We train a small volunteer fire crew and want a radio-controlled firefighting robot. It should take an extinguisher up a stair into smoke while the crew stays outside.

1. Quantity: one robot a year. The crew needs the first one this season.
2. It climbs and descends straight indoor stairs with a 170 mm rise and 280 mm going. At full stretch it is at most 1,150 mm long and 650 mm wide.
3. Two people carry it, so it weighs at most 40 kg with a full extinguisher.
4. It drives at 0.15 m/s or more on the level and works for 15 minutes on a charge. Our chargers are for 12.8 V packs.
5. It carries our refillable 4 kg powder extinguisher: 5.5 kg charged, 138 mm diameter, 425 mm from foot to neck top, 14 bar, squeeze valve and 20 mm hose. One person changes it in 10 minutes with hand tools. The whole charge should be usable.
6. The operator starts and stops the jet, and aims it through at least 50° up and down. Allow for 15 N of recoil.
7. The operator works by video from 50 m away, in the dark. The view turns through at least 270° and can be raised by at least 130 mm.
8. If the radio link is lost or someone presses a stop button, all driving stops, the robot stays where it is on the stair, and the valve shuts within 5 seconds.
9. It is used indoors and dry, at up to 40 °C, among smoke and extinguishing powder. Nozzle and camera each take a 50 N knock from the side.
10. Materials and bought-in work cost no more than €6,000 a robot. A general metal workshop must be able to repair it.

## Design

**What the stair asks for**

Step edges on this stair lie √(170² + 280²) = 328 mm apart on a 31.3° slope. At the 40 kg limit the slope pulls back with 40 × 9.81 × sin 31.3° = 204 N.

The hardest moment for an arm comes when the whole robot stands on one pair of tips with the arms level. I design for 30 kg, which gives 30 × 9.81 × 0.257 m = 76 N m. With about a tenth for drag, the swing load is 85 N m.

**Four tapered arms and no belly track**

Wheels would need a radius above the 170 mm rise to roll up a step, and would drop the cylinder from edge to edge. A belly track with separate flippers grips better, but two more 40 mm lanes would take the 556 mm width to 636 mm before any running gaps, against a limit of 650.

So four track arms sit on two cross shafts 415 mm apart. The rear arms are 257 mm long and the front ones 244 mm. Each pair swings together. The price is the open middle: when two step edges lie between the hubs, the robot sags by about 14 mm onto the curve of its tracks.

**Tracks from motorcycle chain**

A moulded rubber track needs a mould, which one robot a year can't pay for. I use 420 chain with 130 laser-cut steel cleats welded on. The cleats leave 9.4 mm gaps that can catch a step's edge. The tip wheel's bolt has 22 mm of travel in its slot to tension the track.

One wiper motor a side drives both hubs through a light 04C chain. Four motors would add about 2.2 kg. Each gives 6.5 N m × 32/16 × 0.95 = 12 N m, or 12 / 0.0688 = 174 N of track pull. Two sides give 349 N against the 204 N needed. A roller in a sloping slot takes up the drive chain's slack. The hubs turn freely on the swing shafts on two ball bearings each, so driving and swinging stay independent.

**Swinging the arms from a welded frame**

A 24 N m worm gearmotor can't swing the arms directly. A 420 chain stage of the needed ratio, with 11 teeth on the small wheel, needs 41 on the large one. That is an 83 mm radius, and the floor is only 77 mm below the shaft. A 17:75 gear pair of module 1.5 reaches 58 mm and gives 24 × 75/17 × 0.95 = 100 N m. The teeth carry 100 / 0.056 = 1.8 kN, so both gears are 42CrMo4 with hardened teeth.

Welding would spoil the gears' centre distance. Motor and pinion are therefore held by two bored 6 mm aluminium plates that ride on the gear's own hub. A forked lug on the frame takes only the torque. The plates' rims stand 4 mm beyond the teeth as skids. The shafts run in self-aligning flange units, which follow the beams as welded.

Each arm has two keys. At the 165 N m stall, with one arm taking it all, one key would press on the arm's boss with 16.5 kN / (2.5 × 22 mm) = 300 MPa; two halve that. An absolute angle sensor geared to each shaft knows the pose from power-up.

**Frame and processes for a single robot**

Cost and repair decide for plain weldable steel: sawn square tube and laser-cut sheet, welded and painted. An aluminium frame would be lighter, but a general workshop repairs thin steel more readily. Tubes are cut square except for three mitred posts. Sleeves welded through them keep bolts from crushing the thin walls. Bores that matter are reamed after welding. Shafts, hubs and gears are turned, and the gears hobbed. Tray and deck are folded aluminium. Nothing needs a mould or a die of its own.

**Holding, opening and aiming the extinguisher**

The cylinder lies on a tube spine in two hoops closed by springs. Its shoulder rests on a fork, and a heel slides ±15 mm to meet its foot. Inside, the siphon bends down to the lower wall, where the powder lies.

A strip lengthens the valve's lever, and a cord runs from it to a small crank. Pressure on the valve's 10 mm disc is at most 1.4 MPa × 78.5 mm² = 110 N, acting 8 mm from the lever's pivot. The cord acts at about 99 mm, so it needs some 9 N plus spring and friction. The crank can pull at least 200 N.

The nozzle stands on a post on a pivoting bar. Recoil acts 0.22 m from the pivot: 15 × 0.22 = 3.3 N m against the motor's 3.5 N m rating and 7 N m peak. That is thin, but the worm holds when the motor stops. Two bushes carry the bar, so the motor's shaft sees only torque. The hose leaves the valve through a swivel elbow, which turns as the nozzle moves.

**Seeing, and stopping safely**

A bought actuator with 150 mm of stroke lifts a bought pan-tilt camera. Two lamps light the way.

The 12.8 V, 7.5 Ah battery sits low on the tray. An 80 A fuse and a relay feed the motors. The stop button and the radio link both act on the relay's coil, so either one cuts the battery off from every motor but those of the camera, which stays on. Worms and the actuator's screw hold every loaded axis. As the relay drops, capacitors on the control board run the valve crank shut, even with a dead battery. Plugs of different families or pin counts keep leads with different pin-outs apart. The camera's leads are tied to the mast with a loop for its travel.

**Building and servicing it**

The frame is welded and painted first, then takes the tray and track motors. The gear cases are built on the bench and hooked into their lugs. The shafts slide through them, followed by flange units, hubs, chains and arms. Deck, mast, nozzle arm, cradle, camera and extinguisher go on last.

To change the extinguisher, one person unhooks two springs by their finger rings, loosens the cord's wing nut and opens the hose clamp with 10 mm spanners.

**Check against the brief**

The model doesn't yet show two changes needed before release: it still has bare steel cleats and boards without covers.

- Quantity: one a year is met, as no piece needs tooling of its own. Delivery this season is to be confirmed.
- Stairs: drive force met, 349 N on the tracks' straight runs and 280 N round the tips, against 204 N. Balance is to be tested, and so is grip on stairs of other materials. Grip is missed on smooth tile: holding by friction alone takes tan 31.3° = 0.61, more than bare steel gives there, and a sliding robot could hit someone below. Before release the cleats need ribbed rubber pads. How thick these must be, and how they stay on over the steps' edges, has to be worked out, and then tested on tile and in spilt powder with the robot roped.
- Size: met. It is 556 mm wide over the shaft ends and about 1,035 mm long with the nozzle lowered, or 1,050 mm with the tracks fully let out.
- Mass: the design figure is 30 kg, but adding up the pieces points nearer 34.5 kg. Both meet 40 kg; to be weighed. With a tenth for drag, the swing needs 96 N m at 34.5 kg and 111 N m at 40 kg, against its rated 100 N m. So its lift isn't shown yet: pads and covers will add mass, and beyond 36 kg it needs stronger swing motors.
- Speed: met, 0.18 m/s at 25 rpm.
- Running time: met by calculation. Four main motors at 5 A and 3 A for the rest give 7.5 / 23 h = 20 minutes. The pack's 12.8 V suits the chargers.
- Extinguisher change in 10 minutes: to be tested. A spare cylinder first needs two holes drilled in its lever, the curved siphon named below, and the strip moved over.
- Whole charge: to be tested. With a straight siphon the robot would have to rear up to empty most of the last third. The curved one draws from 14 mm above the lower wall. On the level the cylinder slopes 6.5° down to its foot, so powder lying flat leaves a wedge 15 mm deep and 15 / tan 6.5° = 132 mm long. That is 870 mm² × 132 mm × 0.4 = 46 cm³, or about 40 g of the 4 kg. Powder can also heap up, so what stays behind, level and on the stair, has to be weighed. The extinguisher's maker has to approve the siphon before release.
- Jet: starting and stopping it by radio is to be tested. The aim's range is met, 60°. Moving against recoil and a stiff hose is to be tested. The hose's torque isn't in the 3.3 N m and has to be measured; if the two together pass 3.5 N m, the aim needs a stronger motor.
- View: met, 300° and 150 mm. The receiver is rated for 500 m; the video link at 50 m through walls is to be tested. So is the picture in darkness and smoke, as the two lamps shine only ahead and the camera has just its own infrared lamps elsewhere.
- Stop and hold: the relay cuts the motors, so stopping is met. The worms lock tracks and arms, but staying put on a stair depends on the cleats' grip, so it is missed on smooth tile and to be tested elsewhere. The valve should shut in about 3 seconds; to be tested.
- Side knock: 50 N at the hose clamp gives 208 MPa in the post's weakest section, which S355 steel bears. A knock on the nozzle's tip also twists the post and is to be tested, as are the camera's plastic base and the raised actuator.
- Smoke, powder and 40 °C: missed. The frame is open, so powder can settle on the boards. They need dust-tight covers before release. How the leads pass through these, and how the motor bridges shed their heat inside, has to be worked out, and then tested at 40 °C.
- Cost: not costed. Prices for materials and bought-in work have to be added up against the €6,000 before release. Wiper motors, standard chain, flange bearing units and welded mild steel serve it.
- Repair: met for the frame and arms, which are cut and welded. The hardened swing gears must be ordered from a gear cutter.

design.py (build123d, millimetres) builds the pieces and their assembly, and ends with product, the parts list, where each made piece names the folder of its shop programs. Its other words: bodies: what moves as one, the first standing still; joins: how the copies of a body hold; joints: a tree, each at 0 in the pose drawn; stops: copies that meet at the end of a range; couples: gears, screws, belts and cables; followers: pushed along until they touch; rolls: how it runs on the floor; springs: their two ends; cables: drawn only; order: each copy with the way it comes from, and how far; show: about six seconds of the product at work; along: threaded on before the wire is fixed; yearly: how many are made in a year; spec: the ratings, loads, sizes and flows of such a product; drives: what moves each axis; tools: tool points with their payload. Part 1 of 5:

FILE: design.py
"""Stair-climbing firefighting robot: four tapered track arms on two swing shafts, an extinguisher, an aimed nozzle and a camera mast.

The robot faces -x, with its left side at -y."""
import math

from build123d import *


# ---------------------------------------------------------------- layout and pose
WHEELBASE = 415  # rear shaft to front shaft
TRACK_Y = 200  # middle of a track
FRAME_Y = 150  # outer face of beams and rails
BODY_PITCH = 33.5  # nose up
FRONT_DROOP = 18.5  # front arms, below level
DECK_SLOPE, NOSE_BEND = 6.5, 20  # rails against beams, noses against rails
PAN, TILT = 34, 28  # camera: to the left, and up
M3, M4, M5, M6, M8, M10 = 3.4, 4.5, 5.5, 6.6, 9, 10.5  # clearance holes

# ---------------------------------------------------------------- chains and sprockets
CHAIN_420 = dict(pitch=12.7, roller=7.77, inner=6.35, plate=1.5, height=11.8, waist=9.4, pin=3.97, width=14.7)  # motorcycle chain 420
CHAIN_04C = dict(pitch=6.35, roller=3.3, inner=3.1, plate=0.8, height=6, waist=6, pin=2.31, width=7.9)  # ISO 606 04C-1
TRACK_TEETH, TIP_TEETH, DRIVE_TEETH, MOTOR_TEETH = 34, 16, 32, 16
REAR_LINKS, FRONT_LINKS, DRIVE_LINKS = 66, 64, 196
TRACK_SPROCKET_T, DRIVE_SPROCKET_T = 6, 2.5
LIGHTENING_D, LIGHTENING_R, LIGHTENING_COUNT = 20, 41, 8
TRACK_RECESS_R, TRACK_RECESS_DEEP = 62, 3.5  # the web is thinned from the inner face
TOOTH_BEVEL, TRACK_CHAMFER, DRIVE_CHAMFER = 30, 1.5, 0.6  # the teeth's side chamfers, which lead the chain on: slope, depths
CLEAT_L, CLEAT_W, CLEAT_T = 16, 40, 2


def pitch_radius(chain, teeth):
    return chain["pitch"] / 2 / math.sin(math.pi / teeth)


def tip_radius(chain, teeth):
    return round(pitch_radius(chain, teeth) + 0.36 * chain["roller"], 1)


TRACK_R, TIP_R = pitch_radius(CHAIN_420, TRACK_TEETH), pitch_radius(CHAIN_420, TIP_TEETH)
DRIVE_R, MOTOR_R = pitch_radius(CHAIN_04C, DRIVE_TEETH), pitch_radius(CHAIN_04C, MOTOR_TEETH)
HUB_Z = TRACK_R + CHAIN_420["height"] / 2 + CLEAT_T  # rear shaft above the floor

# ---------------------------------------------------------------- arms
REAR_ARM_L, FRONT_ARM_L = 257, 244  # shaft to tip wheel
ARM_GAP, ARM_T, INNER_T = 22, 2, 1.5  # between the plates; outer plate; inner plate
ARM_NOSE_R, ARM_EYE_AT, ARM_EYE_D = 23, (39, 0), 18
ARM_HOLE_D, ARM_HOLE_PITCH, ARM_HOLE_COUNT, ARM_HOLE_X, ARM_HOLE_Y, ARM_HOLE_SPLAY = 7, 15, 9, -168, 18, 0.6
AXLE_SLOT = 22  # travel of the tip wheel, which tensions the track
REAR_SLOT_X, FRONT_SLOT_X = -258, -253
INNER_END_X = -90
RIB, RIB_L = (12, 1), 205  # square tube: side, wall
TIE, TIE_L, TIE_X = (14, 1), 105, -56
TUBE_R = 0.5  # inner corners of the square tubes

# ---------------------------------------------------------------- shafts, hubs and bearings
# Ball bearings: bore, outside, width, inner ring's outside
B6804, B6200, B6806, B6902 = (20, 32, 7, 23.8), (10, 30, 9, 16.4), (30, 42, 7, 33.5), (15, 28, 7, 19.2)
SEAT_TIGHT = 0.02  # N7 seats hold the outer rings
SHAFT_D, SHAFT_END_D, SHAFT_BORE, SHAFT_HALF = 20, 17, 8, 278
SHAFT_GROUND = SHAFT_D - 0.03  # so that bearings, gear and arms slide on
KEY_W, KEY_DEEP, ARM_KEY_L, GEAR_KEY_L = 6, 3.5, 28, 50  # DIN 6885 keys, 6 x 6
KEYWAY_W, KEYWAY_TO = KEY_W + 0.04, 12.8  # D10, so that the hubs slide over the keys
HUB_Y, HUB_L, SPIGOT_D = 170, 33, 37  # the hub's inner end
DRIVE_SEAT, TRACK_SEAT = 3, 30.5  # shoulders of the two sprockets
DRIVE_BOLT_R, TRACK_BOLT_R = 23, 26
HUB_WAIST = (20, 10, 21.5)  # radius, from, to
DRIVE_Y = HUB_Y + DRIVE_SEAT - DRIVE_SPROCKET_T / 2
BOSS_Y, BOSS_L, BOSS_D, BOSS_SCREW_Z = HUB_Y + HUB_L, 30, 32, 19
PLATE_Y = TRACK_Y + ARM_GAP / 2
CLIP_Y, CLIP_GROOVE_D, CLIP_GROOVE_W = BOSS_Y + BOSS_L + 1, 19, 1.3  # DIN 471, 20 x 1.2, with play for the welded frame's width
HOUSING_R, HOUSING_H, HOUSING_FLANGE, HOUSING_BOLT, HOUSING_EAR, HOUSING_HOLE = 25, 15, 8, 35.5, 9.5, 10  # flange unit KFL004
INSERT_D, INSERT_FROM, INSERT_TO = 25, 2, HUB_Y - FRAME_Y  # its inner ring
TIP_SPACER, TIP_SPACER_NOSE = (22, M10, (ARM_GAP - B6200[2]) / 2), (16, 1)  # outside, bore, length; the step that bears on the inner ring
TIP_HUB_R, TIP_HUB_HALF, TIP_GROOVE = 18.5, 8, (31.4, 1.3)  # groove to DIN 472, 30 x 1.2
TIP_RECESS_R, TIP_RECESS_DEEP = 26, 3
WASHER = {4: (12, 4.3, 1), 6: (12, 6.4, 1.6), 8: (16, 8.4, 1.6), 10: (20, 10.5, 2)}  # outside, bore, thickness; the M4 is a large one
ROLLER_WASHER = (24, 8.4, 2)

# ---------------------------------------------------------------- main motors and their gearing
MOTOR_BOLT_R, MOTOR_NOSE_D, MOTOR_NOSE_L, MOTOR_SHAFT_D, MOTOR_SHAFT_L = 32, 22, 10, 12, 32  # wiper-type gearmotor, three M6
WORM_OFFSET, CAN_D, CAN_Z, CAN_FROM, CAN_TO, GEARBOX_R = 26, 60, -32, -40, -146, 34
MOTOR_BOSS, GEARBOX_DEEP, BAND = (13, 6), 42, (62, -110, -82)  # screw boss and flux ring: diameter, height or ends
TRACK_BOLTS_TURN, SWING_BOLTS_TURN = 90, 60
WHEEL_Z, PIN_Z, PIN_D, WHEEL_HUB_D = 11, 5, 4, 21  # a wheel's hub on the motor's shaft, and its cross pin
MOTOR_AT, ROLLER_AT = (-268, 50), (-221.3, 71)  # track motor and chain roller, from the rear shaft
MOTOR_PLATE_T, MOTOR_PLATE_BACK, ROLLER_POST_T, ROLLER_POST_R = 3, 36, 10, 13
ROLLER_SLOPE, ROLLER_TRAVEL = 60, (-1, 8)  # the slot lies well across the chain's pull, and takes up 9 of chain
ROLLER_D, ROLLER_TREAD_D, ROLLER_W, ROLLER_FLANGE, ROLLER_BORE, ROLLER_RECESS = 34, 28, 12, 1.5, 17.2, (22.5, 2)
ROLLER_FOOT = (24, 8.5, 15.5)  # outside, bore, length
SLEEVE_D, SLEEVE_L, SLEEVE_HEAD, SLEEVE_SOCKET = 17, 12.2, (22, 10.4), (13.5, 4.2)  # head and counterbore: diameter, where it begins
MODULE, GEAR_TEETH, PINION_TEETH, BACKLASH = 1.5, 75, 17, 0.15
PINION_ANGLE = 110  # where the pinion stands, seen from the shaft
SWING_PLATE_Z, PINION_PLATE_Z, CASE_T = -30, 19, 6  # the gear case's two plates, along the shaft from the robot's middle
CASE_SEAT, CASE_LIP, CASE_R, CASE_RIM, CASE_EAR, CASE_BOSS_R, CASE_SPOKE, CASE_BACK = 5, 2, 62, 6, 7.5, 25, 7, -64
CASE_WINDOW, CASE_HOLES = 72, ((42, 151, 32), (35, 66, 18), (62, 86, 16))  # lightening: the angle between spokes; radius, angle and size of three holes
CASE_GAP = PINION_PLATE_Z - SWING_PLATE_Z - CASE_T
CASE_SPACER = (12, M6, CASE_GAP)
TORQUE_AT, TORQUE_EYE, LUG_T, LUG_RIM = (-85, -10), 9, 6, 7  # the pin by which the case leans on the frame
GEAR_HUB = (SWING_PLATE_Z + CASE_T - CASE_SEAT, PINION_PLATE_Z + CASE_SEAT)
GEAR_HUB_R, GEAR_RIM, GEAR_WEB_TO, GEAR_RIM_R = 16.5, (-10, 6), -7, 50
GEAR_HOLE_D, GEAR_HOLE_R, GEAR_HOLE_COUNT, GEAR_SCREW_Z = 27, 33.5, 6, -16
PINION_FROM, PINION_TO, PINION_NECK_D, PINION_BORE_TO, PINION_L = 8, 26, 18, 23, GEAR_HUB[1] - SWING_PLATE_Z - WHEEL_Z
COUNT_MODULE, COUNT_TEETH, COUNT_Z, COUNT_T, COUNT_L, COUNT_SCREW_Z = 2, 28, 28.5, 5, 13, 9
COUNT_HUB_D, SENSOR_HUB_D = 34, 18
SENSOR_ANGLE, SENSOR_BODY, SENSOR_BUSH, SENSOR_ROTOR, SENSOR_SHAFT_D, SENSOR_FLAT = 60, (22, 12), (10, 8.5), (10, 3), 6, 2  # diameter, length

# ---------------------------------------------------------------- frame
BEAM, BEAM_FROM, BEAM_TO = (30, 1), -480, 50
BEAM_SHAFT_HOLE = 26  # passes the shaft with the gear's key in it
BEAM_SLEEVE_D, BEAM_THREAD = 12, 20  # welded through the beams, and tapped M8
STUB_X = -146  # short tubes under the beams
CROSS, MEMBER, CROSS_AT = (20, 1), (20, 1.5), (-110, -305)  # tubes of the cradle; cross members
CRUSH_D, CRUSH_HOLE = 9, 9.2  # sleeves for the bolts, welded through the tubes and dressed flush
POST, FRONT_POST_X, FRONT_POST_L = (14, 1), -438, 105
RAIL_LEG, RAIL_T, RAIL_TOP, RAIL_END, RAIL_L, NOSE_L = 38, 1.5, 112, 27, 380, 115  # slotted angle
SLOT_PITCH, SLOT_W, SLOT_L, SLOT_LINE, SLOT_FIRST = 19.5, 9, 15, 17, 15
RAIL_SLOTS = [("across", "along", "round", "along")[k % 4] for k in range(19)]
NOSE_SLOTS = ["along", "across", "along", "round", "round"]
SLOT_Y = FRAME_Y - SLOT_LINE
NOSE_PLATE_W, NOSE_PLATE_T, NOSE_PLATE_LIP = 38, 2.5, 18
DECK_FROM, DECK_TO, DECK_T, DECK_LIP = -38, 43, 2, 28
TRAY_FROM, TRAY_TO, TRAY_HALF, TRAY_T, TRAY_BOLT_Y = -340, -72, 110, 1.5, 102
BEAM_Y, BEAM_TOP = FRAME_Y - BEAM[0] / 2, BEAM[0] / 2
CROSS_TOP = CROSS[0] - BEAM_TOP
REAR_POST_A = RAIL_END + POST[0] / 2


def post_foot(along):
    """Where a post that stands square to the deck meets the beam."""
    return (BEAM_TOP + along * math.sin(math.radians(DECK_SLOPE))) / math.cos(math.radians(DECK_SLOPE))


def slot_at(k):
    """Where the rail's k-th slot lies along the deck."""
    return RAIL_END - SLOT_FIRST - k * SLOT_PITCH


# ---------------------------------------------------------------- electrics
BATTERY, BATTERY_AT, BATTERY_TIES = (80, 108, 68), (-112, -38), (-28, 27)
TIE_W, TIE_T = 4.8, 1.3  # cable ties
BATTERY_LIP, BATTERY_TAB = 22, (26, 16)  # the tray's stops, behind and ahead of the pack
PACK_PLUG, PACK_PLUG_AT = (11, 21, 34), (-38, 34)  # XT90, on the pack's front face: across, up
BOARD_L, BOARD_W, BOARD_T, BOARD_AT, BOARD_HOLE, STANDOFF_L = 70, 130, 1.6, (-193, -44), 3.2, 8
BOARD_HOLES = [(x * (BOARD_L / 2 - 4.5), y * (BOARD_W / 2 - 4.5)) for x in (-1, 1) for y in (-1, 1)]
BOARD_PLUGS = {"valve": (29, 47), "supply": (28, 22), "stop": (29, 6), "lift": (29, -9), "aim": (29, -22), "camera": (29, -43),
               "right": (-29, 47), "rear": (-29, 31), "front": (-29, 15), "left": (-29, -1), "front angle": (-29, -15), "rear angle": (-29, -26.5),
               "receiver": (-29, -39), "lamps": (-29, -50.5)}
CAMERA_PLUG_H = 10  # Micro-Fit header
BRIDGES, BRIDGE_SCREW = [(-305, 12), (-305, 68), (-254, 12), (-254, 68)], 18
BLOCK_AT, BLOCK_SCREW = (-205, 66), 37  # the fuse block, on the tray
RELAY_AT, FUSE_AT, EAR = (-18, 42), (-14, 84), 20  # on the rear deck
RECEIVER_AT, PLUG_AT, CHARGE_AT, CHARGE_SCREW = (-6, -88), (36, -104), (-118, 16), 12.5
STOP_AT, SWITCH_AT = (-256, 164), (-252, 212)  # on the mast plate
LAMP_AT, LAMP_FOOT, LAMP_BRACKET_W, LAMP_BRACKET_T, LAMP_LEG, LAMP_LEAN = 54, 26, 24, 2.5, 52, 76.5
LAMP_HEIGHT = 40  # the lamp's axis, up the bracket's leg
LAMP_BODY, LAMP_BEZEL, LAMP_FINS, LAMP_SCALLOPS = (50, 27), (54, 20), 36, 12  # diameter, length
LAMP_GLASS, LAMP_GLASS_SUNK, LAMP_SEAL, LAMP_SEAL_FITTED = (45, 3), 5, (45, 41, 1), 0.8  # the rubber ring under the glass is squeezed by a fifth

# ---------------------------------------------------------------- extinguisher and cradle
BOTTLE_R, BOTTLE_BASE, BOTTLE_SHOULDER, NECK_FROM, NECK_TO, NECK_R = 69, -3, -362, -403, -428, 19
SPINE_FROM, SPINE_TO, SPINE_BOLT, CROSS_TUBE_AT = -406, 38, 27, slot_at(18)
HOOP_AT, HOOP_W, HOOP_T, HOOP_TAIL, HOOP_HOLE = (-246, -143), 15, 2, 24, 19
SPRING_D, SPRING_WIRE, SPINE_TIES = 8, 1.2, (-316, -280, -208, -193, -108, -54)
SPINE_SCREWS, SPINE_PILOT_D, CLIP_T = (-77, -67), 2.8, 1  # two tapping screws on the spine's left face, which hold a clip for the leads
HOOK_R, RING_R, RING_WIRE = 5.5, 11.5, 2  # each spring's open hook and its finger ring, on the right
ROD_D, FORK_AT, FORK_T, FORK_L, FORK_LEAN = 5, -394, 3, 134, 11.5
FORK_HALF, FORK_FOOT, FORK_WAIST, FORK_HIP, FORK_TIP = NECK_R + 0.5, (15, -8), 35, (33, 68), 26  # the slot; corners of the outline
HEEL, HEEL_TRAVEL = (20, 26, 3), 15  # width, height, thickness; it slides so far each way, to suit the cylinder
SPINE_TOP = RAIL_TOP + 2 * CROSS[0]
BOTTLE_H = SPINE_TOP + HOOP_T + BOTTLE_R
SPINE_SPACER = (16, M6, CROSS[0] - DECK_T)
BOTTLE_STEP, BOTTLE_SEAM, BOTTLE_BEAD, BOTTLE_WALL, NECK_BORE = -28, -33, -72, 1, 30
VALVE_TOP, VALVE_SEAT, STEM_TIP, SIPHON_TOP = -448, -434, -457, -416
SIPHON_BEND = (-246, 400, 31)  # where the siphon's bend to the lower wall begins, its radius and its angle
LEVER_PIN, LEVER_HALF, HANDLE_HALF, SQUEEZE = (-454, -8), 6.5, 8.7, 12
SAFETY_AT, SAFETY_D, SAFETY_HALF = (-460.5, 11), 3, 12
OUTLET_AT, OUTLET_REACH, OUTLET_LEAN, OUTLET_MOUTH = (-440, -16), 26, 20, 14  # the boss's face; the elbow on it
OUTLET_SPIGOT, OUTLET_COLLAR, ELBOW_RATIO = (9, 5), (11, 1.5), 2.3  # the elbow swivels, so far for each degree of aim, and the hose keeps an easy curve
GAUGE_STUB = (10, 5)  # M10 x 1
STRIP_AT, STRIP_LEAN, STRIP_L, STRIP_W, STRIP_T = (-423, 35), 8, 88, 22, 4
STRIP_BOLTS, STRIP_HOLE, CORD_SCREW_AT, CORD_HOLE = ((-6, 2), (4.5, 6)), (50, 7), 63.5, (78, 7)
STRIP_KEY, STRIP_KEY_AT, LAP_PLAY = (25, 2 * FORK_HALF - 0.6, 3), 16, 0.2  # the plate across the strip, between the fork's legs

# ---------------------------------------------------------------- small gearmotors, nozzle arm, valve crank
SMALL_BOX, SMALL_END, SMALL_SHAFT_D, SMALL_FLAT, SMALL_BUSH = (58, 40, 33), 18, 8, 3, 13  # worm gearmotor 58 x 40
SMALL_HOLES = [(x, y) for x in (-35, 13) for y in (-15, 15)]
AIM_AT, AIM_Y, AIM_DIP, AIM_MOTOR_DIP = (-418, 175), -19, 19.5, 28  # pivot from the rear shaft; the bar's middle; bar and motor against the beams
AIM_BAR, AIM_BAR_FROM, AIM_BAR_TO, POST_AT, POST_LEAN = (14, 1.2), -192, 28, -132, 5
AIM_MOTOR_Y, AIM_BRACKET_T, AIM_CHEEK_T, AIM_PLAY = 16, 6, 5, 0.3
MOTOR_BUSH, CHEEK_BUSH, BUSH_L, BUSH_FLANGE = (12, 18, 24), (10, 16, 22), 8, 3  # sintered: bore, outside, flange
AIM_HUB_D, AIM_HUB_FROM, AIM_SCREW_Z, AIM_BORE_TO, JOURNAL_PLAY = 20, 1.5, 13, 17, 0.04  # from the motor's face
AIM_RANGE, AIM_STOP_D, AIM_STOP_AT, AIM_STOP_THREAD = (-25, 35), 8, 24, 12  # two pins meet the bar's tail, while the hose is neither taut nor kinked
AIM_BAR_Z = AIM_MOTOR_Y - AIM_Y - AIM_BAR[0] / 2  # the bar's right face
AIM_STOP_L = AIM_BAR_Z + AIM_BAR[0] + AIM_PLAY + BUSH_FLANGE
POST_T, POST_HEAD_T = 4, 2.5
POST_FOOT, POST_STEM, POST_HEAD = (33, -10, 67), (19, 53, 169), (36, 155, 240)  # width, from, to
POST_HOLES = [91 + 13 * k for k in range(5)]
HOSE_D, HOSE_PINCH, HOSE_AT, HOSE_LEAN, CLAMP_BOLTS = 20, 0.6, 213, 9, (194, 231)
HOSE_END, NOZZLE_FROM, NOZZLE_TO, NOZZLE_D = (-18, 22), -45, -117, (29, 35)  # along the hose, from the post
FITTING_D, HOSE_CLIP_W = 22, 9
CRANK_AT, CRANK_HUB, CRANK_DISC, CRANK_SCREW_Z = (-300, 225), (20, 7), (36, 12), 3.5  # diameter, and where it ends
CRANK_TURN, CORD_D, CORD_AT, STOP_PIN_AT, STOP_PIN_L = 120, 1.5, (14.8, 15), (13, 240), 16  # radius and angle on the crank

# ---------------------------------------------------------------- camera mast
MAST_AT, MAST_LEAN, STROKE, RETRACTED = (-201, 91.5, 131), 3.5, 150, 245  # the actuator's rear eye
MAST_TUBE, MAST_TUBE_R, MAST_TUBE_TOP, MAST_CAP, MAST_ROD_D, MAST_EYE = (32, 30), 6, 226, 12, 20, 20
MAST_BOX, MAST_MOTOR, MAST_PIN_D = (12, 46), (38, 34, 56), 6.4  # gearbox from, to; motor's offset, diameter, length
MAST_TIE_AT, MAST_LEAD_D = 211, 5  # a tie holds the camera's leads to the tube
MAST_PLATE_Y, MAST_PLATE_T, MAST_PLATE_FROM, MAST_PLATE_TO, MAST_PLATE_TOP = 114.5, 4, -324, -164, 250
MAST_BOLT_A, MAST_POST_A, MAST_POST = slot_at(14), slot_at(11), (16, 1.5)
MAST_CAP_PLATE, MAST_SCREWS = (54, 20, 6), [MAST_POST_A + side * SLOT_PITCH for side in (-1, 1)]  # on the post under the rail
U_BOLT_AT, U_BOLT_L, U_BOLT_THREAD = 108, 53, 16
U_BOLT_HALF = (MAST_TUBE[0] + ROD_D) / 2
MAST_PAD, MAST_PAD_HOLE = (56, 18, MAST_PLATE_Y - MAST_AT[1] - MAST_TUBE[1] / 2), 6
MAST_SPACER = (14, M6, MAST_PLATE_Y - MAST_AT[1] - MAST_EYE / 2)
SOCKET_W, SOCKET_H, SOCKET_BORE, SOCKET_DEEP, SOCKET_PIN = 28, 27, 20.2, 24, 9.5
CAMERA_PLATE_D, CAMERA_PLATE_T, CAMERA_BASE_H, CAMERA_HEAD_Z, CAMERA_HEAD_R = 110, 2, 54, 91, 33

UP = (Align.CENTER, Align.CENTER, Align.MIN)
DOWN = (Align.CENTER, Align.CENTER, Align.MAX)


# ================================================================ geometry shared by the pieces
def polar(radius, degrees):
    return radius * math.cos(math.radians(degrees)), radius * math.sin(math.radians(degrees))


def wrap(wheels):
    """A closed band round circles (x, y, r), which lie to its left, or to its right if r is negative.
    For each circle: the heading on arrival, the angle turned on it, and the straight run after it."""
    runs = []
    for (x0, y0, r0), (x1, y1, r1) in zip(wheels, wheels[1:] + wheels[:1]):
        far = math.hypot(x1 - x0, y1 - y0)
        runs.append((math.atan2(y1 - y0, x1 - x0) - math.asin((r1 - r0) / far), math.sqrt(far**2 - (r1 - r0) ** 2)))
    return [(runs[k - 1][0], (runs[k][0] - runs[k - 1][0]) * math.copysign(1, r) % math.tau, runs[k][1]) for k, (_, _, r) in enumerate(wheels)]


def on_wheel(wheel, heading):
    x, y, r = wheel
    return Vector(x + r * math.sin(heading), y - r * math.cos(heading))


def hull(*circles):
    """The face inside a band round circles (x, y, r), given anticlockwise."""
    edges, bands = [], wrap(list(circles))
    for k, (circle, (heading, turn, _)) in enumerate(zip(circles, bands)):
        edges.append(Edge.make_three_point_arc(*(on_wheel(circle, heading + turn * t) for t in (0, 0.5, 1))))
        edges.append(Edge.make_line(on_wheel(circle, heading + turn), on_wheel(circles[(k + 1) % len(circles)], heading + turn)))
    return Face(Wire(edges))


def chain_pins(chain, links, wheels, slack_r, phase):
    """Where a chain's pins lie. The run from the last wheel back to the first sags on an arc of slack_r
    until the links are used up. phase: the angle of a pin on the last wheel."""
    pitch = chain["pitch"]
    step = lambda r: 2 * math.asin(pitch / 2 / abs(r))
    spans = lambda path: [turn / step(wheel[2]) + run / pitch for wheel, (_, turn, run) in zip(path, wrap(path))]
    heading = wrap(wheels)[0][0]
    middle = (on_wheel(wheels[-1], heading) + on_wheel(wheels[0], heading)) / 2
    left = Vector(-math.sin(heading), math.cos(heading)) * math.copysign(1, slack_r)
    low, high = 0.1, 30
    for _ in range(40):
        sag = (low + high) / 2
        centre = middle + left * (abs(slack_r) - sag)
        path = [*wheels, (centre.X, centre.Y, slack_r)]
        try:
            length = sum(spans(path))
        except ValueError:  # the arc has run into a wheel
            length = math.inf
        low, high = (sag, high) if length < links else (low, sag)
    bands, pins = wrap(path), []
    ahead = (sum(spans(path)[:-2]) + (math.radians(phase) + math.pi / 2 - bands[-2][0]) / step(wheels[-1][2])) % 1
    for wheel, (heading, turn, run) in zip(path, bands):
        hand = math.copysign(1, wheel[2])
        while ahead < turn / step(wheel[2]):
            pins.append(on_wheel(wheel, heading + hand * ahead * step(wheel[2])))
            ahead += 1
        ahead -= turn / step(wheel[2])
        heading += hand * turn
        while ahead < run / pitch:
            pins.append(on_wheel(wheel, heading) + Vector(math.cos(heading), math.sin(heading)) * ahead * pitch)
            ahead += 1
        ahead -= run / pitch
    return pins[:links]


def link_places(pins):
    return [Location((p + q) / 2, (0, 0, math.degrees(math.atan2(q.Y - p.Y, q.X - p.X)))) for p, q in zip(pins, pins[1:] + pins[:1])]


def gap_angle(pins, centre, radius, teeth, near=0):
    """The angle, closest to near, at which a sprocket has a gap under a pin."""
    pin = min(pins, key=lambda p: abs((p - Vector(centre)).length - radius)) - Vector(centre)
    pitch = 360 / teeth
    return near + (math.degrees(math.atan2(pin.Y, pin.X)) - near + pitch / 2) % pitch - pitch / 2


def sprocket_gap(chain, teeth):
    """Half a tooth gap to ISO 606, about +x: the seat's floor, the seat's end, the flank's middle, the flank's tip."""
    seat, flank, p, tip_r = 0.51 * chain["roller"], 0.12 * chain["roller"] * (teeth + 2), pitch_radius(chain, teeth), tip_radius(chain, teeth)
    half = 68 - 45 / teeth
    end, centre = (Vector(p, 0) + Vector(polar(r, 180 - half)) for r in (seat, seat + flank))
    turn = math.atan2(centre.Y, centre.X) - math.acos((centre.length**2 + tip_r**2 - flank**2) / (2 * centre.length * tip_r))
    tip = Vector(polar(tip_r, math.degrees(turn)))
    return Vector(p - seat, 0), end, centre + ((end + tip) / 2 - centre).normalized() * flank, tip


def sprocket_outline(chain, teeth):
    floor, end, middle, tip = sprocket_gap(chain, teeth)
    flip, pitch = lambda v: Vector(v.X, -v.Y), 360 / teeth
    crest = (tip, Vector(polar(tip.length, pitch / 2)), flip(tip).rotate(Axis.Z, pitch))
    arcs = [(flip(tip), flip(middle), flip(end)), (flip(end), floor, end), (end, middle, tip), crest]
    return Face(Wire([Edge.make_three_point_arc(*(v.rotate(Axis.Z, k * pitch) for v in arc)) for k in range(teeth) for arc in arcs]))


def gear_outline(module, teeth):
    """Involute teeth of 20 degrees, with a tooth on +x."""
    involute = lambda a: math.tan(a) - a
    pitch_r, pressure = module * teeth / 2, math.radians(20)
    base_r, root_r, tip_r = pitch_r * math.cos(pressure), pitch_r - 1.25 * module, pitch_r + module
    half = lambda r: math.degrees((math.pi * module / 2 - BACKLASH) / 2 / pitch_r + involute(pressure) - involute(math.acos(min(base_r / r, 1))))
    start, edges = max(base_r, root_r + 0.3 * module), []
    for k in range(teeth):
        at = lambda r, a: Vector(polar(r, k * 360 / teeth + a))
        foot = half(start) + math.degrees(0.15 * module / root_r)
        for s in (-1, 1):
            edges.append(Edge.make_line(at(root_r, s * foot), at(start, s * half(start))))
            edges.append(Edge.make_three_point_arc(*(at(r, s * half(r)) for r in (start, (start + tip_r) / 2, tip_r))))
        edges.append(Edge.make_three_point_arc(at(tip_r, -half(tip_r)), at(tip_r, 0), at(tip_r, half(tip_r))))
        edges.append(Edge.make_three_point_arc(at(root_r, foot), at(root_r, 180 / teeth), at(root_r, 360 / teeth - foot)))
    return Face(Wire(edges))


def tube_section(tube):
    side, wall = tube
    with BuildSketch() as section:
        RectangleRounded(side, side, TUBE_R + wall)
        RectangleRounded(side - 2 * wall, side - 2 * wall, TUBE_R, mode=Mode.SUBTRACT)
    return section.sketch


def leg_place(edge, t, angle, radius):
    """Where the flat leg lies after a bend that starts at edge (x outward, z up from the sheet's underside). A positive angle folds up."""
    centre = t + radius if angle > 0 else -radius
    return edge * Pos(0, 0, centre) * Rot(0, -angle, 0) * Pos(0, 0, -centre)


def flange(edge, width, t, angle, radius, length):
    """A bend with its flat leg, as it leaves a sheet's edge."""
    with BuildPart() as bent:
        with BuildSketch(Plane.YZ):
            Rectangle(width, t, align=(Align.CENTER, Align.MIN))
        revolve(axis=Axis((0, 0, t + radius), (0, -1, 0)) if angle > 0 else Axis((0, 0, -radius), (0, 1, 0)), revolution_arc=abs(angle))
        with Locations(leg_place(Location(), t, angle, radius)):
            Box(length, width, t, align=(Align.MIN, Align.CENTER, Align.MIN))
    return bent.part.moved(edge)


def half_section(outside, bore):
    """The half section of a turned piece, from two lists of (radius, z) that both rise in z."""
    return Plane.XZ * Face(Wire.make_polygon([*outside, *reversed(bore)]))


def plain_bore(d, start, end, lead=0.4):
    return [(d / 2 + lead, start), (d / 2, start + lead), (d / 2, end - lead), (d / 2 + lead, end)]


def chamfered_rim(r, start, end, depth):
    """A sprocket's rim as (radius, z), with both sides chamfered."""
    foot = r - depth / math.tan(math.radians(TOOTH_BEVEL))
    return [(foot, start), (r, start + depth), (r, end - depth), (foot, end)]


def motor_bolts(turn):
    """The three fixing holes of a main motor."""
    return [polar(MOTOR_BOLT_R, turn + 120 * k) for k in range(3)]


def seen_from(frame, place):
    """The x and y of a place in a frame."""
    p = (frame.inverse() * place).position
    return p.X, p.Y


# ================================================================ frames of reference
def outward(side, y=0):
    """On the left (-1) or right (1) side, y from the middle, with z pointing outward."""
    return Pos(0, side * y, 0) * Rot(-90 * side, 0, 0)


def upright(side, y, t):
    """For a plate of thickness t that stands from y outward: x to the rear, y up on both sides."""
    return Pos(0, side * y + (t if side > 0 else 0), 0) * SIDE_ON


def arm_taper(length):
    return math.degrees(math.asin((TRACK_R - TIP_R) / length))


SIDES = (-1, 1)
SIDE_ON = Rot(90, 0, 0)  # x to the rear, y up, z to the left
BODY = Pos(0, 0, HUB_Z) * Rot(0, BODY_PITCH, 0)  # x back along the beams, from the rear shaft
DECK = BODY * Rot(0, DECK_SLOPE, 0)  # x back along the rails
NOSE = DECK * Pos(RAIL_END - RAIL_L, 0, RAIL_TOP) * Rot(0, -NOSE_BEND, 0)  # from the top of the bend
AXLES = [BODY, BODY * Pos(-WHEELBASE, 0, 0)]
ARMS = [Pos(0, 0, HUB_Z) * Rot(0, -arm_taper(REAR_ARM_L), 0), AXLES[1] * Rot(0, -BODY_PITCH - FRONT_DROOP, 0)]
ARM_LENGTHS, ARM_ANGLES = (REAR_ARM_L, FRONT_ARM_L), (BODY_PITCH + arm_taper(REAR_ARM_L), BODY_PITCH + FRONT_DROOP)
CORNERS = [(end, side) for end in (0, 1) for side in SIDES]  # rear left, rear right, front left, front right
SWINGS = [BODY * SIDE_ON, AXLES[1] * Rot(0, 0, 180) * SIDE_ON]  # the front swing drive is the rear one turned round
PINION_AT = polar(MODULE * (GEAR_TEETH + PINION_TEETH) / 2, PINION_ANGLE)
SENSOR_AT = polar(COUNT_MODULE * COUNT_TEETH, SENSOR_ANGLE)
CASE_BOLTS = [(PINION_AT[0] + x, PINION_AT[1] + y) for x, y in motor_bolts(SWING_BOLTS_TURN)]
TIE_BOLTS = [*CASE_BOLTS[:2], TORQUE_AT]  # these tie the gear case's plates together
BOTTLE = DECK * Pos(0, 0, BOTTLE_H)
STRIP_ROOT = BOTTLE * Pos(STRIP_AT[0], 0, STRIP_AT[1]) * Rot(0, STRIP_LEAN, 0)
AIM_PIVOT = BODY * Pos(AIM_AT[0], 0, AIM_AT[1])
AIM = AIM_PIVOT * Pos(0, AIM_Y, 0) * Rot(0, -AIM_DIP, 0)
AIM_MOTOR = AIM_PIVOT * Rot(0, AIM_MOTOR_DIP, 0) * Pos(0, AIM_MOTOR_Y, 0) * SIDE_ON * Rot(0, 0, 180)
AIM_BRACKET = NOSE * Pos(0, AIM_MOTOR_Y, NOSE_PLATE_T) * SIDE_ON
AIM_STOPS = [AIM_PIVOT * Rot(0, angle - AIM_DIP, 0) * Pos(AIM_STOP_AT, AIM_MOTOR_Y, -side * (AIM_BAR[0] + AIM_STOP_D) / 2) * SIDE_ON for angle, side in zip(AIM_RANGE, SIDES)]
MAST = DECK * Pos(*MAST_AT) * Rot(0, MAST_LEAN, 0)
MAST_PLATE = DECK * Pos(0, MAST_PLATE_Y + MAST_PLATE_T, 0) * SIDE_ON
VALVE_MOTOR = MAST_PLATE * Pos(*CRANK_AT) * Rot(0, 0, 90)


# ================================================================ made pieces: tracks and arms
def make_cleat():
    with BuildPart() as cleat:
        with BuildSketch():
            RectangleRounded(CLEAT_L, CLEAT_W, 1)
        extrude(amount=CLEAT_T)
    return cleat.part


def make_track_sprocket(milled=True):
    with BuildPart() as sprocket:
        with BuildSketch():
            add(sprocket_outline(CHAIN_420, TRACK_TEETH))
            Circle(SPIGOT_D / 2 + 0.1, mode=Mode.SUBTRACT)
            with PolarLocations(LIGHTENING_R, LIGHTENING_COUNT, 180 / LIGHTENING_COUNT):
                Circle(LIGHTENING_D / 2, mode=Mode.SUBTRACT)
            with PolarLocations(TRACK_BOLT_R, 4, 45):
                Circle(M6 / 2, mode=Mode.SUBTRACT)
        extrude(amount=TRACK_SPROCKET_T)
        if milled:
            rim = chamfered_rim(tip_radius(CHAIN_420, TRACK_TEETH), 0, TRACK_SPROCKET_T, TRACK_CHAMFER)
            revolve(half_section(rim, [(0, 0), (0, TRACK_SPROCKET_T)]), Axis.Z, mode=Mode.INTERSECT)
            Cylinder(TRACK_RECESS_R, TRACK_RECESS_DEEP, align=UP, mode=Mode.SUBTRACT)
    return sprocket.part


def make_drive_sprocket(milled=True):
    with BuildPart() as sprocket:
        with BuildSketch():
            add(sprocket_outline(CHAIN_04C, DRIVE_TEETH))
            Circle(SPIGOT_D / 2 + 0.1, mode=Mode.SUBTRACT)
            with PolarLocations(DRIVE_BOLT_R, 4):
                Circle(M4 / 2, mode=Mode.SUBTRACT)
        extrude(amount=DRIVE_SPROCKET_T)
        if milled:
            rim = chamfered_rim(tip_radius(CHAIN_04C, DRIVE_TEETH), 0, DRIVE_SPROCKET_T, DRIVE_CHAMFER)
            revolve(half_section(rim, [(0, 0), (0, DRIVE_SPROCKET_T)]), Axis.Z, mode=Mode.INTERSECT)
    return sprocket.part


HUB_INNER_END = [(SPIGOT_D / 2 - 0.4, 0), (SPIGOT_D / 2, 0.4), (SPIGOT_D / 2, DRIVE_SEAT), (27, DRIVE_SEAT), (27.5, DRIVE_SEAT + 0.5), (27.5, HUB_WAIST[1])]
HUB_OUTER_END = [(32, HUB_WAIST[2]), (32, TRACK_SEAT - 0.5), (31.5, TRACK_SEAT), (SPIGOT_D / 2, TRACK_SEAT), (SPIGOT_D / 2, HUB_L - 0.4), (SPIGOT_D / 2 - 0.4, HUB_L)]
HUB_SEAT_R, TIP_SEAT_R = ((size[1] - SEAT_TIGHT) / 2 for size in (B6804, B6200))
HUB_BORE = [(HUB_SEAT_R + 0.4, 0), (HUB_SEAT_R, 0.4), (HUB_SEAT_R, B6804[2]), (14, B6804[2]),
            (14, HUB_L - B6804[2]), (HUB_SEAT_R, HUB_L - B6804[2]), (HUB_SEAT_R, HUB_L - 0.4), (HUB_SEAT_R + 0.4, HUB_L)]


def make_hub():
    """Turns freely on the swing shaft, and joins a drive sprocket to a track sprocket"""
    radius, start, end = HUB_WAIST
    with BuildPart() as hub:
        revolve(half_section([*HUB_INNER_END, (radius, start), (radius, end), *HUB_OUTER_END], HUB_BORE), Axis.Z)
        with Locations((0, 0, DRIVE_SEAT)), PolarLocations(DRIVE_BOLT_R, 4):
            Cylinder(2, start - DRIVE_SEAT, align=UP, mode=Mode.SUBTRACT)  # M4
        with Locations((0, 0, end)), PolarLocations(TRACK_BOLT_R, 4, 45):
            Cylinder(3, TRACK_SEAT - end, align=UP, mode=Mode.SUBTRACT)  # M6
    return hub.part


TIP_BLANK_R = tip_radius(CHAIN_420, TIP_TEETH)
TIP_FACE = [(TIP_BLANK_R, TRACK_SPROCKET_T / 2 - 1), (TIP_BLANK_R - 4, TRACK_SPROCKET_T / 2), (TIP_HUB_R, TRACK_SPROCKET_T / 2), (TIP_HUB_R, TIP_HUB_HALF - 0.5), (TIP_HUB_R - 0.5, TIP_HUB_HALF)]
TIP_OUTSIDE = [*[(r, -z) for r, z in reversed(TIP_FACE)], *TIP_FACE]
TIP_BORE = [(12.5, -TIP_HUB_HALF), (12.5, -B6200[2] / 2), (TIP_SEAT_R, -B6200[2] / 2), (TIP_SEAT_R, TIP_HUB_HALF - 0.4), (TIP_SEAT_R + 0.4, TIP_HUB_HALF)]


def make_tip_wheel():
    with BuildPart() as wheel:
        revolve(half_section(TIP_OUTSIDE, TIP_BORE), Axis.Z)
        with Locations((0, 0, B6200[2] / 2)):
            Cylinder(TIP_GROOVE[0] / 2, TIP_GROOVE[1], align=UP, mode=Mode.SUBTRACT)
        with BuildSketch(Plane.XY.offset(-TRACK_SPROCKET_T / 2)):
            Circle(TIP_RECESS_R)
            Circle(TIP_HUB_R, mode=Mode.SUBTRACT)
        extrude(amount=TIP_RECESS_DEEP, mode=Mode.SUBTRACT)
        extrude(sprocket_outline(CHAIN_420, TIP_TEETH), TIP_HUB_HALF + 1, both=True, mode=Mode.INTERSECT)
    return wheel.part


def arm_holes(count):
    """The two rows of lightening holes, which part toward the hub."""
    return [(ARM_HOLE_X + k * ARM_HOLE_PITCH, s * (ARM_HOLE_Y + k * ARM_HOLE_SPLAY)) for k in range(count) for s in (-1, 1)]


def make_rear_arm_plate():
    with BuildPart() as plate:
        with BuildSketch():
            add(hull((REAR_SLOT_X - 3, 0, ARM_NOSE_R), (21, 0, 37)))
            Circle(BOSS_D / 2 + 0.1, mode=Mode.SUBTRACT)
            with Locations((REAR_SLOT_X, 0)):
                SlotCenterToCenter(AXLE_SLOT, M10, mode=Mode.SUBTRACT)
            with Locations(*arm_holes(ARM_HOLE_COUNT + 1), (-227, 12), (-227, -12), (-195, 13), (-195, -13)):
                Circle(ARM_HOLE_D / 2, mode=Mode.SUBTRACT)
            with Locations(ARM_EYE_AT):
                Circle(ARM_EYE_D / 2, mode=Mode.SUBTRACT)
        extrude(amount=ARM_T)
    return plate.part


def make_front_arm_plate():
    with BuildPart() as plate:
        with BuildSketch():
            add(hull((FRONT_SLOT_X - 1, 0, ARM_NOSE_R), (38, -22, 17), (38, 22, 17)))
            Circle(BOSS_D / 2 + 0.1, mode=Mode.SUBTRACT)
            with Locations((FRONT_SLOT_X, 0)):
                SlotCenterToCenter(AXLE_SLOT, M10, mode=Mode.SUBTRACT)
            with Locations(*arm_holes(ARM_HOLE_COUNT), *[(x, y) for x in (-212, -198) for y in (-17, 17)], *[(x, y) for x in (22, 37) for y in (-29, 29)]):
                Circle(ARM_HOLE_D / 2, mode=Mode.SUBTRACT)
            with Locations(ARM_EYE_AT):
                Circle(ARM_EYE_D / 2, mode=Mode.SUBTRACT)
        extrude(amount=ARM_T)
    return plate.part


def make_inner_plate():
    """Carries the inner end of the tip wheel's bolt. Its bent end is welded to the arm plate."""
    slot_x, half = (REAR_SLOT_X + FRONT_SLOT_X) / 2, 28
    with BuildPart() as plate:
        with BuildSketch():
            add(hull((slot_x - 2, 0, ARM_NOSE_R), (INNER_END_X - 3, 3 - half, 3), (INNER_END_X - 3, half - 3, 3)))
            with Locations((slot_x, 0)):
                SlotCenterToCenter(AXLE_SLOT + FRONT_SLOT_X - REAR_SLOT_X, M10, mode=Mode.SUBTRACT)
            with Locations(*arm_holes(5)):
                Circle(ARM_HOLE_D / 2, mode=Mode.SUBTRACT)
        extrude(amount=INNER_T)
        add(flange(Pos(INNER_END_X, 0, 0), 2 * (half - 3), INNER_T, 90, INNER_T, ARM_GAP - INNER_T))
    return plate.part


def make_tube(tube, length):
    with BuildPart() as piece:
        extrude(tube_section(tube), length)
    return piece.part


def make_arm_rib():
    return make_tube(RIB, RIB_L)


def make_arm_tie():
    return make_tube(TIE, TIE_L)


BOSS_OUTSIDE = [(11.75, 0), (11.75, 1), (17, 1), (17.5, 1.5), (17.5, PLATE_Y - BOSS_Y), (BOSS_D / 2, PLATE_Y - BOSS_Y), (BOSS_D / 2, BOSS_L - 0.5), (BOSS_D / 2 - 0.5, BOSS_L)]


def make_arm_boss():
    """Held on the shaft by two keys and a set screw rather than welded to it, so that hubs and bearings can be fitted"""
    with BuildPart() as boss:
        revolve(half_section(BOSS_OUTSIDE, plain_bore(SHAFT_D, 0, BOSS_L)), Axis.Z)
        Box(2 * KEYWAY_TO, KEYWAY_W, BOSS_L, align=UP, mode=Mode.SUBTRACT)
        with Locations(Pos(0, 0, BOSS_SCREW_Z) * Rot(-90, 0, 0)):
            Cylinder(2.5, BOSS_D, align=UP, mode=Mode.SUBTRACT)  # M5
    return boss.part


def spacer_outside(size):
    d, _, length = size
    return [(d / 2 - 0.3, 0), (d / 2, 0.3), (d / 2, length - 0.3), (d / 2 - 0.3, length)]


def make_spacer(size):
    with BuildPart() as spacer:
        revolve(half_section(spacer_outside(size), plain_bore(size[1], 0, size[2], 0.3)), Axis.Z)
    return spacer.part


def make_ring(outside, bore, width):
    with BuildPart() as ring:
        Cylinder(outside / 2, width, align=UP)
        Cylinder(bore / 2, width, align=UP, mode=Mode.SUBTRACT)
    return ring.part


TIP_SPACER_OUTSIDE = [(TIP_SPACER_NOSE[0] / 2, 0), (TIP_SPACER_NOSE[0] / 2, TIP_SPACER_NOSE[1]), (TIP_SPACER[0] / 2, TIP_SPACER_NOSE[1]), *spacer_outside(TIP_SPACER)[2:]]


def make_tip_spacer():
    """Its wide end bridges the slot in the arm's plate"""
    with BuildPart() as spacer:
        revolve(half_section(TIP_SPACER_OUTSIDE, plain_bore(TIP_SPACER[1], 0, TIP_SPACER[2], 0.3)), Axis.Z)
    return spacer.part


def make_spine_spacer():
    return make_spacer(SPINE_SPACER)


def make_mast_spacer():
    return make_spacer(MAST_SPACER)


# ================================================================ made pieces: swing drive
SHAFT_STEP = CLIP_Y + 4
SHAFT_END = [(SHAFT_GROUND / 2, SHAFT_STEP - 1.5), (SHAFT_END_D / 2, SHAFT_STEP), (SHAFT_END_D / 2, SHAFT_HALF - 1), (SHAFT_END_D / 2 - 1, SHAFT_HALF)]
ARM_KEY_Y, KEY_TURNS = BOSS_Y + BOSS_L / 2, (0, 180)
KEY_SEATS = [(0, sum(GEAR_HUB) / 2, GEAR_KEY_L), *[(turn, side * ARM_KEY_Y, ARM_KEY_L) for turn in KEY_TURNS for side in SIDES]]  # turn, middle, length


def make_swing_shaft():
    with BuildPart() as shaft:
        revolve(half_section([*[(r, -z) for r, z in reversed(SHAFT_END)], *SHAFT_END], [(SHAFT_BORE / 2, side * SHAFT_HALF) for side in SIDES]), Axis.Z)
        for side in SIDES:
            with BuildSketch(Plane.XY.offset(side * CLIP_Y)):
                Circle(SHAFT_D)
                Circle(CLIP_GROOVE_D / 2, mode=Mode.SUBTRACT)
            extrude(amount=side * CLIP_GROOVE_W, mode=Mode.SUBTRACT)
        for turn, middle, length in KEY_SEATS:
            with BuildSketch(Plane.YZ.rotated((0, 0, turn)).offset(SHAFT_D / 2 - KEY_DEEP)):
                with Locations((0, middle)):
                    SlotOverall(length, KEY_W, rotation=90)
            extrude(amount=KEY_W, mode=Mode.SUBTRACT)
    return shaft.part


GEAR_TIP_R = MODULE * (GEAR_TEETH + 2) / 2


def gear_profile(stock=0):
    """The gear's back and front as (radius, z), with stock on the journals for grinding."""
    (start, end), r, width = GEAR_HUB, B6806[0] / 2 + stock, B6806[2]
    return ([(r - 0.5, start), (r, start + 0.5), (r, start + width), (GEAR_HUB_R, start + width), (GEAR_HUB_R, GEAR_RIM[0]), (GEAR_TIP_R, GEAR_RIM[0])],
            [(GEAR_TIP_R, GEAR_RIM[1]), (GEAR_HUB_R, GEAR_RIM[1]), (GEAR_HUB_R, end - width), (r, end - width), (r, end - 0.5), (r - 0.5, end)])


def make_swing_gear():
    """Its hollow hub carries the gear case on two bearings"""
    back, front = gear_profile()
    with BuildPart() as gear:
        revolve(half_section([*back, *front], plain_bore(SHAFT_D, *GEAR_HUB)), Axis.Z)
        extrude(gear_outline(MODULE, GEAR_TEETH), CASE_GAP, both=True, mode=Mode.INTERSECT)
        with BuildSketch(Plane.XY.offset(GEAR_WEB_TO)):
            Circle(GEAR_RIM_R)
            Circle(GEAR_HUB_R, mode=Mode.SUBTRACT)
        extrude(amount=GEAR_RIM[1] - GEAR_WEB_TO, mode=Mode.SUBTRACT)
        with PolarLocations(GEAR_HOLE_R, GEAR_HOLE_COUNT):
            Cylinder(GEAR_HOLE_D / 2, CASE_GAP, mode=Mode.SUBTRACT)
        Box(KEYWAY_TO, KEYWAY_W, 2 * CASE_GAP, align=(Align.MIN, Align.CENTER, Align.CENTER), mode=Mode.SUBTRACT)
        with Locations(Pos(0, 0, GEAR_SCREW_Z) * Rot(90, 0, 0)):
            Cylinder(2.5, 2 * GEAR_HUB_R, align=UP, mode=Mode.SUBTRACT)  # M5 set screw
    return gear.part


COUNT_TIP_R = COUNT_MODULE * (COUNT_TEETH + 2) / 2


def count_profile(hub_d):
    return [(COUNT_TIP_R, 0), (COUNT_TIP_R, COUNT_T), (hub_d / 2, COUNT_T), (hub_d / 2, COUNT_L - 0.5), (hub_d / 2 - 0.5, COUNT_L)]


def make_light_wheel(hub_d, bore, screw):
    with BuildPart() as wheel:
        revolve(half_section(count_profile(hub_d), plain_bore(bore, 0, COUNT_L)), Axis.Z)
        extrude(gear_outline(COUNT_MODULE, COUNT_TEETH), COUNT_L, mode=Mode.INTERSECT)
        with Locations(Pos(0, 0, COUNT_SCREW_Z) * Rot(0, 90, 0)):
            Cylinder(screw / 2, hub_d, align=UP, mode=Mode.SUBTRACT)
    return wheel.part


def make_count_wheel():
    """Turns the angle sensor once for each turn of the shaft."""
    return make_light_wheel(COUNT_HUB_D, SHAFT_D, 5)


def make_sensor_wheel():
    """The count wheel's mate, with a set screw on the flat of the sensor's shaft"""
    return make_light_wheel(SENSOR_HUB_D, SENSOR_SHAFT_D, 4)


PINION_TIP_R, PINION_STUB = MODULE * (PINION_TEETH + 2) / 2, PINION_L - B6902[2]
PINION_BACK = [(WHEEL_HUB_D / 2 - 0.5, 0), (WHEEL_HUB_D / 2, 0.5), (WHEEL_HUB_D / 2, PINION_FROM), (PINION_TIP_R, PINION_FROM)]
PINION_FRONT = [(PINION_TIP_R, PINION_TO), (PINION_NECK_D / 2, PINION_TO), (PINION_NECK_D / 2, PINION_STUB), (B6902[0] / 2, PINION_STUB),
                (B6902[0] / 2, PINION_L - 0.5), (B6902[0] / 2 - 0.5, PINION_L)]

def make_swing_pinion():
    """Pinned on the motor's shaft; its stub runs in the pinion plate"""
    with BuildPart() as pinion:
        revolve(half_section([*PINION_BACK, *PINION_FRONT], [*plain_bore(MOTOR_SHAFT_D, 0, PINION_BORE_TO)[:2], (MOTOR_SHAFT_D / 2, PINION_BORE_TO), (0, PINION_BORE_TO), (0, PINION_L)]), Axis.Z)
        extrude(gear_outline(MODULE, PINION_TEETH), PINION_L + 1, both=True, mode=Mode.INTERSECT)
        with Locations((0, 0, PIN_Z)):
            Cylinder(PIN_D / 2, 2 * WHEEL_HUB_D, rotation=(0, 90, 0), mode=Mode.SUBTRACT)
    return pinion.part


def case_outline():
    """A plate of the gear case. Its rim stands beyond the gear's teeth as a skid."""
    with BuildSketch() as window:
        Circle(CASE_R - CASE_RIM)
        Circle(CASE_BOSS_R, mode=Mode.SUBTRACT)
        root = CASE_SPOKE / 2 / math.sin(math.radians(CASE_WINDOW / 2))
        Polygon((-root, 0), *[Vector(-root, 0) - Vector(polar(CASE_R + CASE_RIM, side * CASE_WINDOW / 2)) for side in SIDES], align=None, mode=Mode.INTERSECT)
        fillet(window.vertices(), 3)
    with BuildSketch() as outline:
        add(hull((*TORQUE_AT, TORQUE_EYE), (0, 0, CASE_R)))
        add(hull((*CASE_BOLTS[1], CASE_BOLTS[1][0] - CASE_BACK), (0, 0, -CASE_BACK - CASE_RIM), (*CASE_BOLTS[0], CASE_EAR)))
        with Locations((CASE_BACK, TORQUE_AT[1] + TORQUE_EYE)):
            Rectangle(CASE_R, CASE_R, align=(Align.MAX, Align.MIN), mode=Mode.SUBTRACT)  # room for tray and battery
        with Locations(*[Rot(0, 0, PINION_ANGLE + k * CASE_WINDOW) for k in (-1, 0, 1)]):
            add(window.sketch, mode=Mode.SUBTRACT)
        for radius, angle, d in CASE_HOLES:
            with Locations(polar(radius, angle)):
                Circle(d / 2, mode=Mode.SUBTRACT)
        with Locations(*TIE_BOLTS):
            Circle(M6 / 2, mode=Mode.SUBTRACT)
    return outline.sketch


def seat_radius(bearing):
    return (bearing[1] - SEAT_TIGHT) / 2


MOTOR_PILOT_R = MOTOR_NOSE_D / 2 + 0.025


def make_swing_plate(bored=True):
    """Holds the swing motor. With the pinion plate it rides on the gear's hub, so the mesh owes nothing to the welded frame"""
    with BuildPart() as plate:
        with BuildSketch():
            add(case_outline())
            Circle(B6806[1] / 2 - CASE_LIP, mode=Mode.SUBTRACT)
            with Locations(PINION_AT):
                Circle(MOTOR_PILOT_R if bored else MOTOR_PILOT_R - 0.3, mode=Mode.SUBTRACT)
            with Locations(CASE_BOLTS[2]):
                Circle(M6 / 2, mode=Mode.SUBTRACT)
        extrude(amount=CASE_T)
        if bored:
            with Locations((0, 0, CASE_T)):
                Cylinder(seat_radius(B6806), CASE_SEAT, align=DOWN, mode=Mode.SUBTRACT)
    return plate.part


PINION_SEATS = [((0, 0), B6806), (PINION_AT, B6902)]


def make_pinion_plate(bored=True):
    """Holds the outer end of the pinion, and the angle sensor."""
    with BuildPart() as plate:
        with BuildSketch():
            add(case_outline())
            with Locations(SENSOR_AT):
                Circle(SENSOR_BODY[0] / 2)
                Circle(SENSOR_BUSH[0] / 2 + 0.1, mode=Mode.SUBTRACT)
            for at, bearing in PINION_SEATS:
                with Locations(at):
                    Circle(bearing[1] / 2 - CASE_LIP, mode=Mode.SUBTRACT)
        extrude(amount=CASE_T)
        for at, bearing in PINION_SEATS if bored else []:
            with Locations(at):
                Cylinder(seat_radius(bearing), CASE_SEAT, align=UP, mode=Mode.SUBTRACT)
    return plate.part


def make_case_spacer():
    """Stands between the gear case's plates; the third of them is the pin in the torque lug"""
    return make_spacer(CASE_SPACER)


def make_torque_lug():
    """Cradles a cross member. Its fork takes the gear case's torque, and leaves it free to follow the shaft"""
    (x, y), jaw, wall = TORQUE_AT, CASE_SPACER[0] + LAP_PLAY, CROSS_AT[0] - MEMBER[0] / 2
    with BuildPart() as lug:
        with BuildSketch():
            with Locations((wall - LUG_RIM, y)):
                RectangleRounded(x - wall + 2 * LUG_RIM, jaw + 2 * LUG_RIM, 1, align=(Align.MIN, Align.CENTER))
            with Locations((CROSS_AT[0], CROSS_TOP - MEMBER[0])):
                Rectangle(MEMBER[0] + LAP_PLAY, 2 * MEMBER[0], align=(Align.CENTER, Align.MIN), mode=Mode.SUBTRACT)
            with Locations((x + 8.5, y)):
                SlotCenterToCenter(20, jaw, mode=Mode.SUBTRACT)
        extrude(amount=LUG_T)
    return lug.part


# ================================================================ made pieces: track drive
MOTOR_FACE_Y = FRAME_Y - RAIL_T - MOTOR_PLATE_T
MOTOR_TEETH_Z = DRIVE_Y - DRIVE_SPROCKET_T / 2 - MOTOR_FACE_Y - WHEEL_Z
MOTOR_SPROCKET_L, MOTOR_BLANK_R = 20, tip_radius(CHAIN_04C, MOTOR_TEETH)
MOTOR_SPROCKET_RIM = chamfered_rim(MOTOR_BLANK_R, MOTOR_TEETH_Z, MOTOR_TEETH_Z + DRIVE_SPROCKET_T, DRIVE_CHAMFER)
MOTOR_SPROCKET_BACK = [(WHEEL_HUB_D / 2 - 0.5, 0), (WHEEL_HUB_D / 2, 0.5), (WHEEL_HUB_D / 2, MOTOR_TEETH_Z), *MOTOR_SPROCKET_RIM[:2]]
MOTOR_SPROCKET_FRONT = [*MOTOR_SPROCKET_RIM[2:], (8.5, MOTOR_TEETH_Z + DRIVE_SPROCKET_T), (8.5, MOTOR_SPROCKET_L - 0.5), (8, MOTOR_SPROCKET_L)]
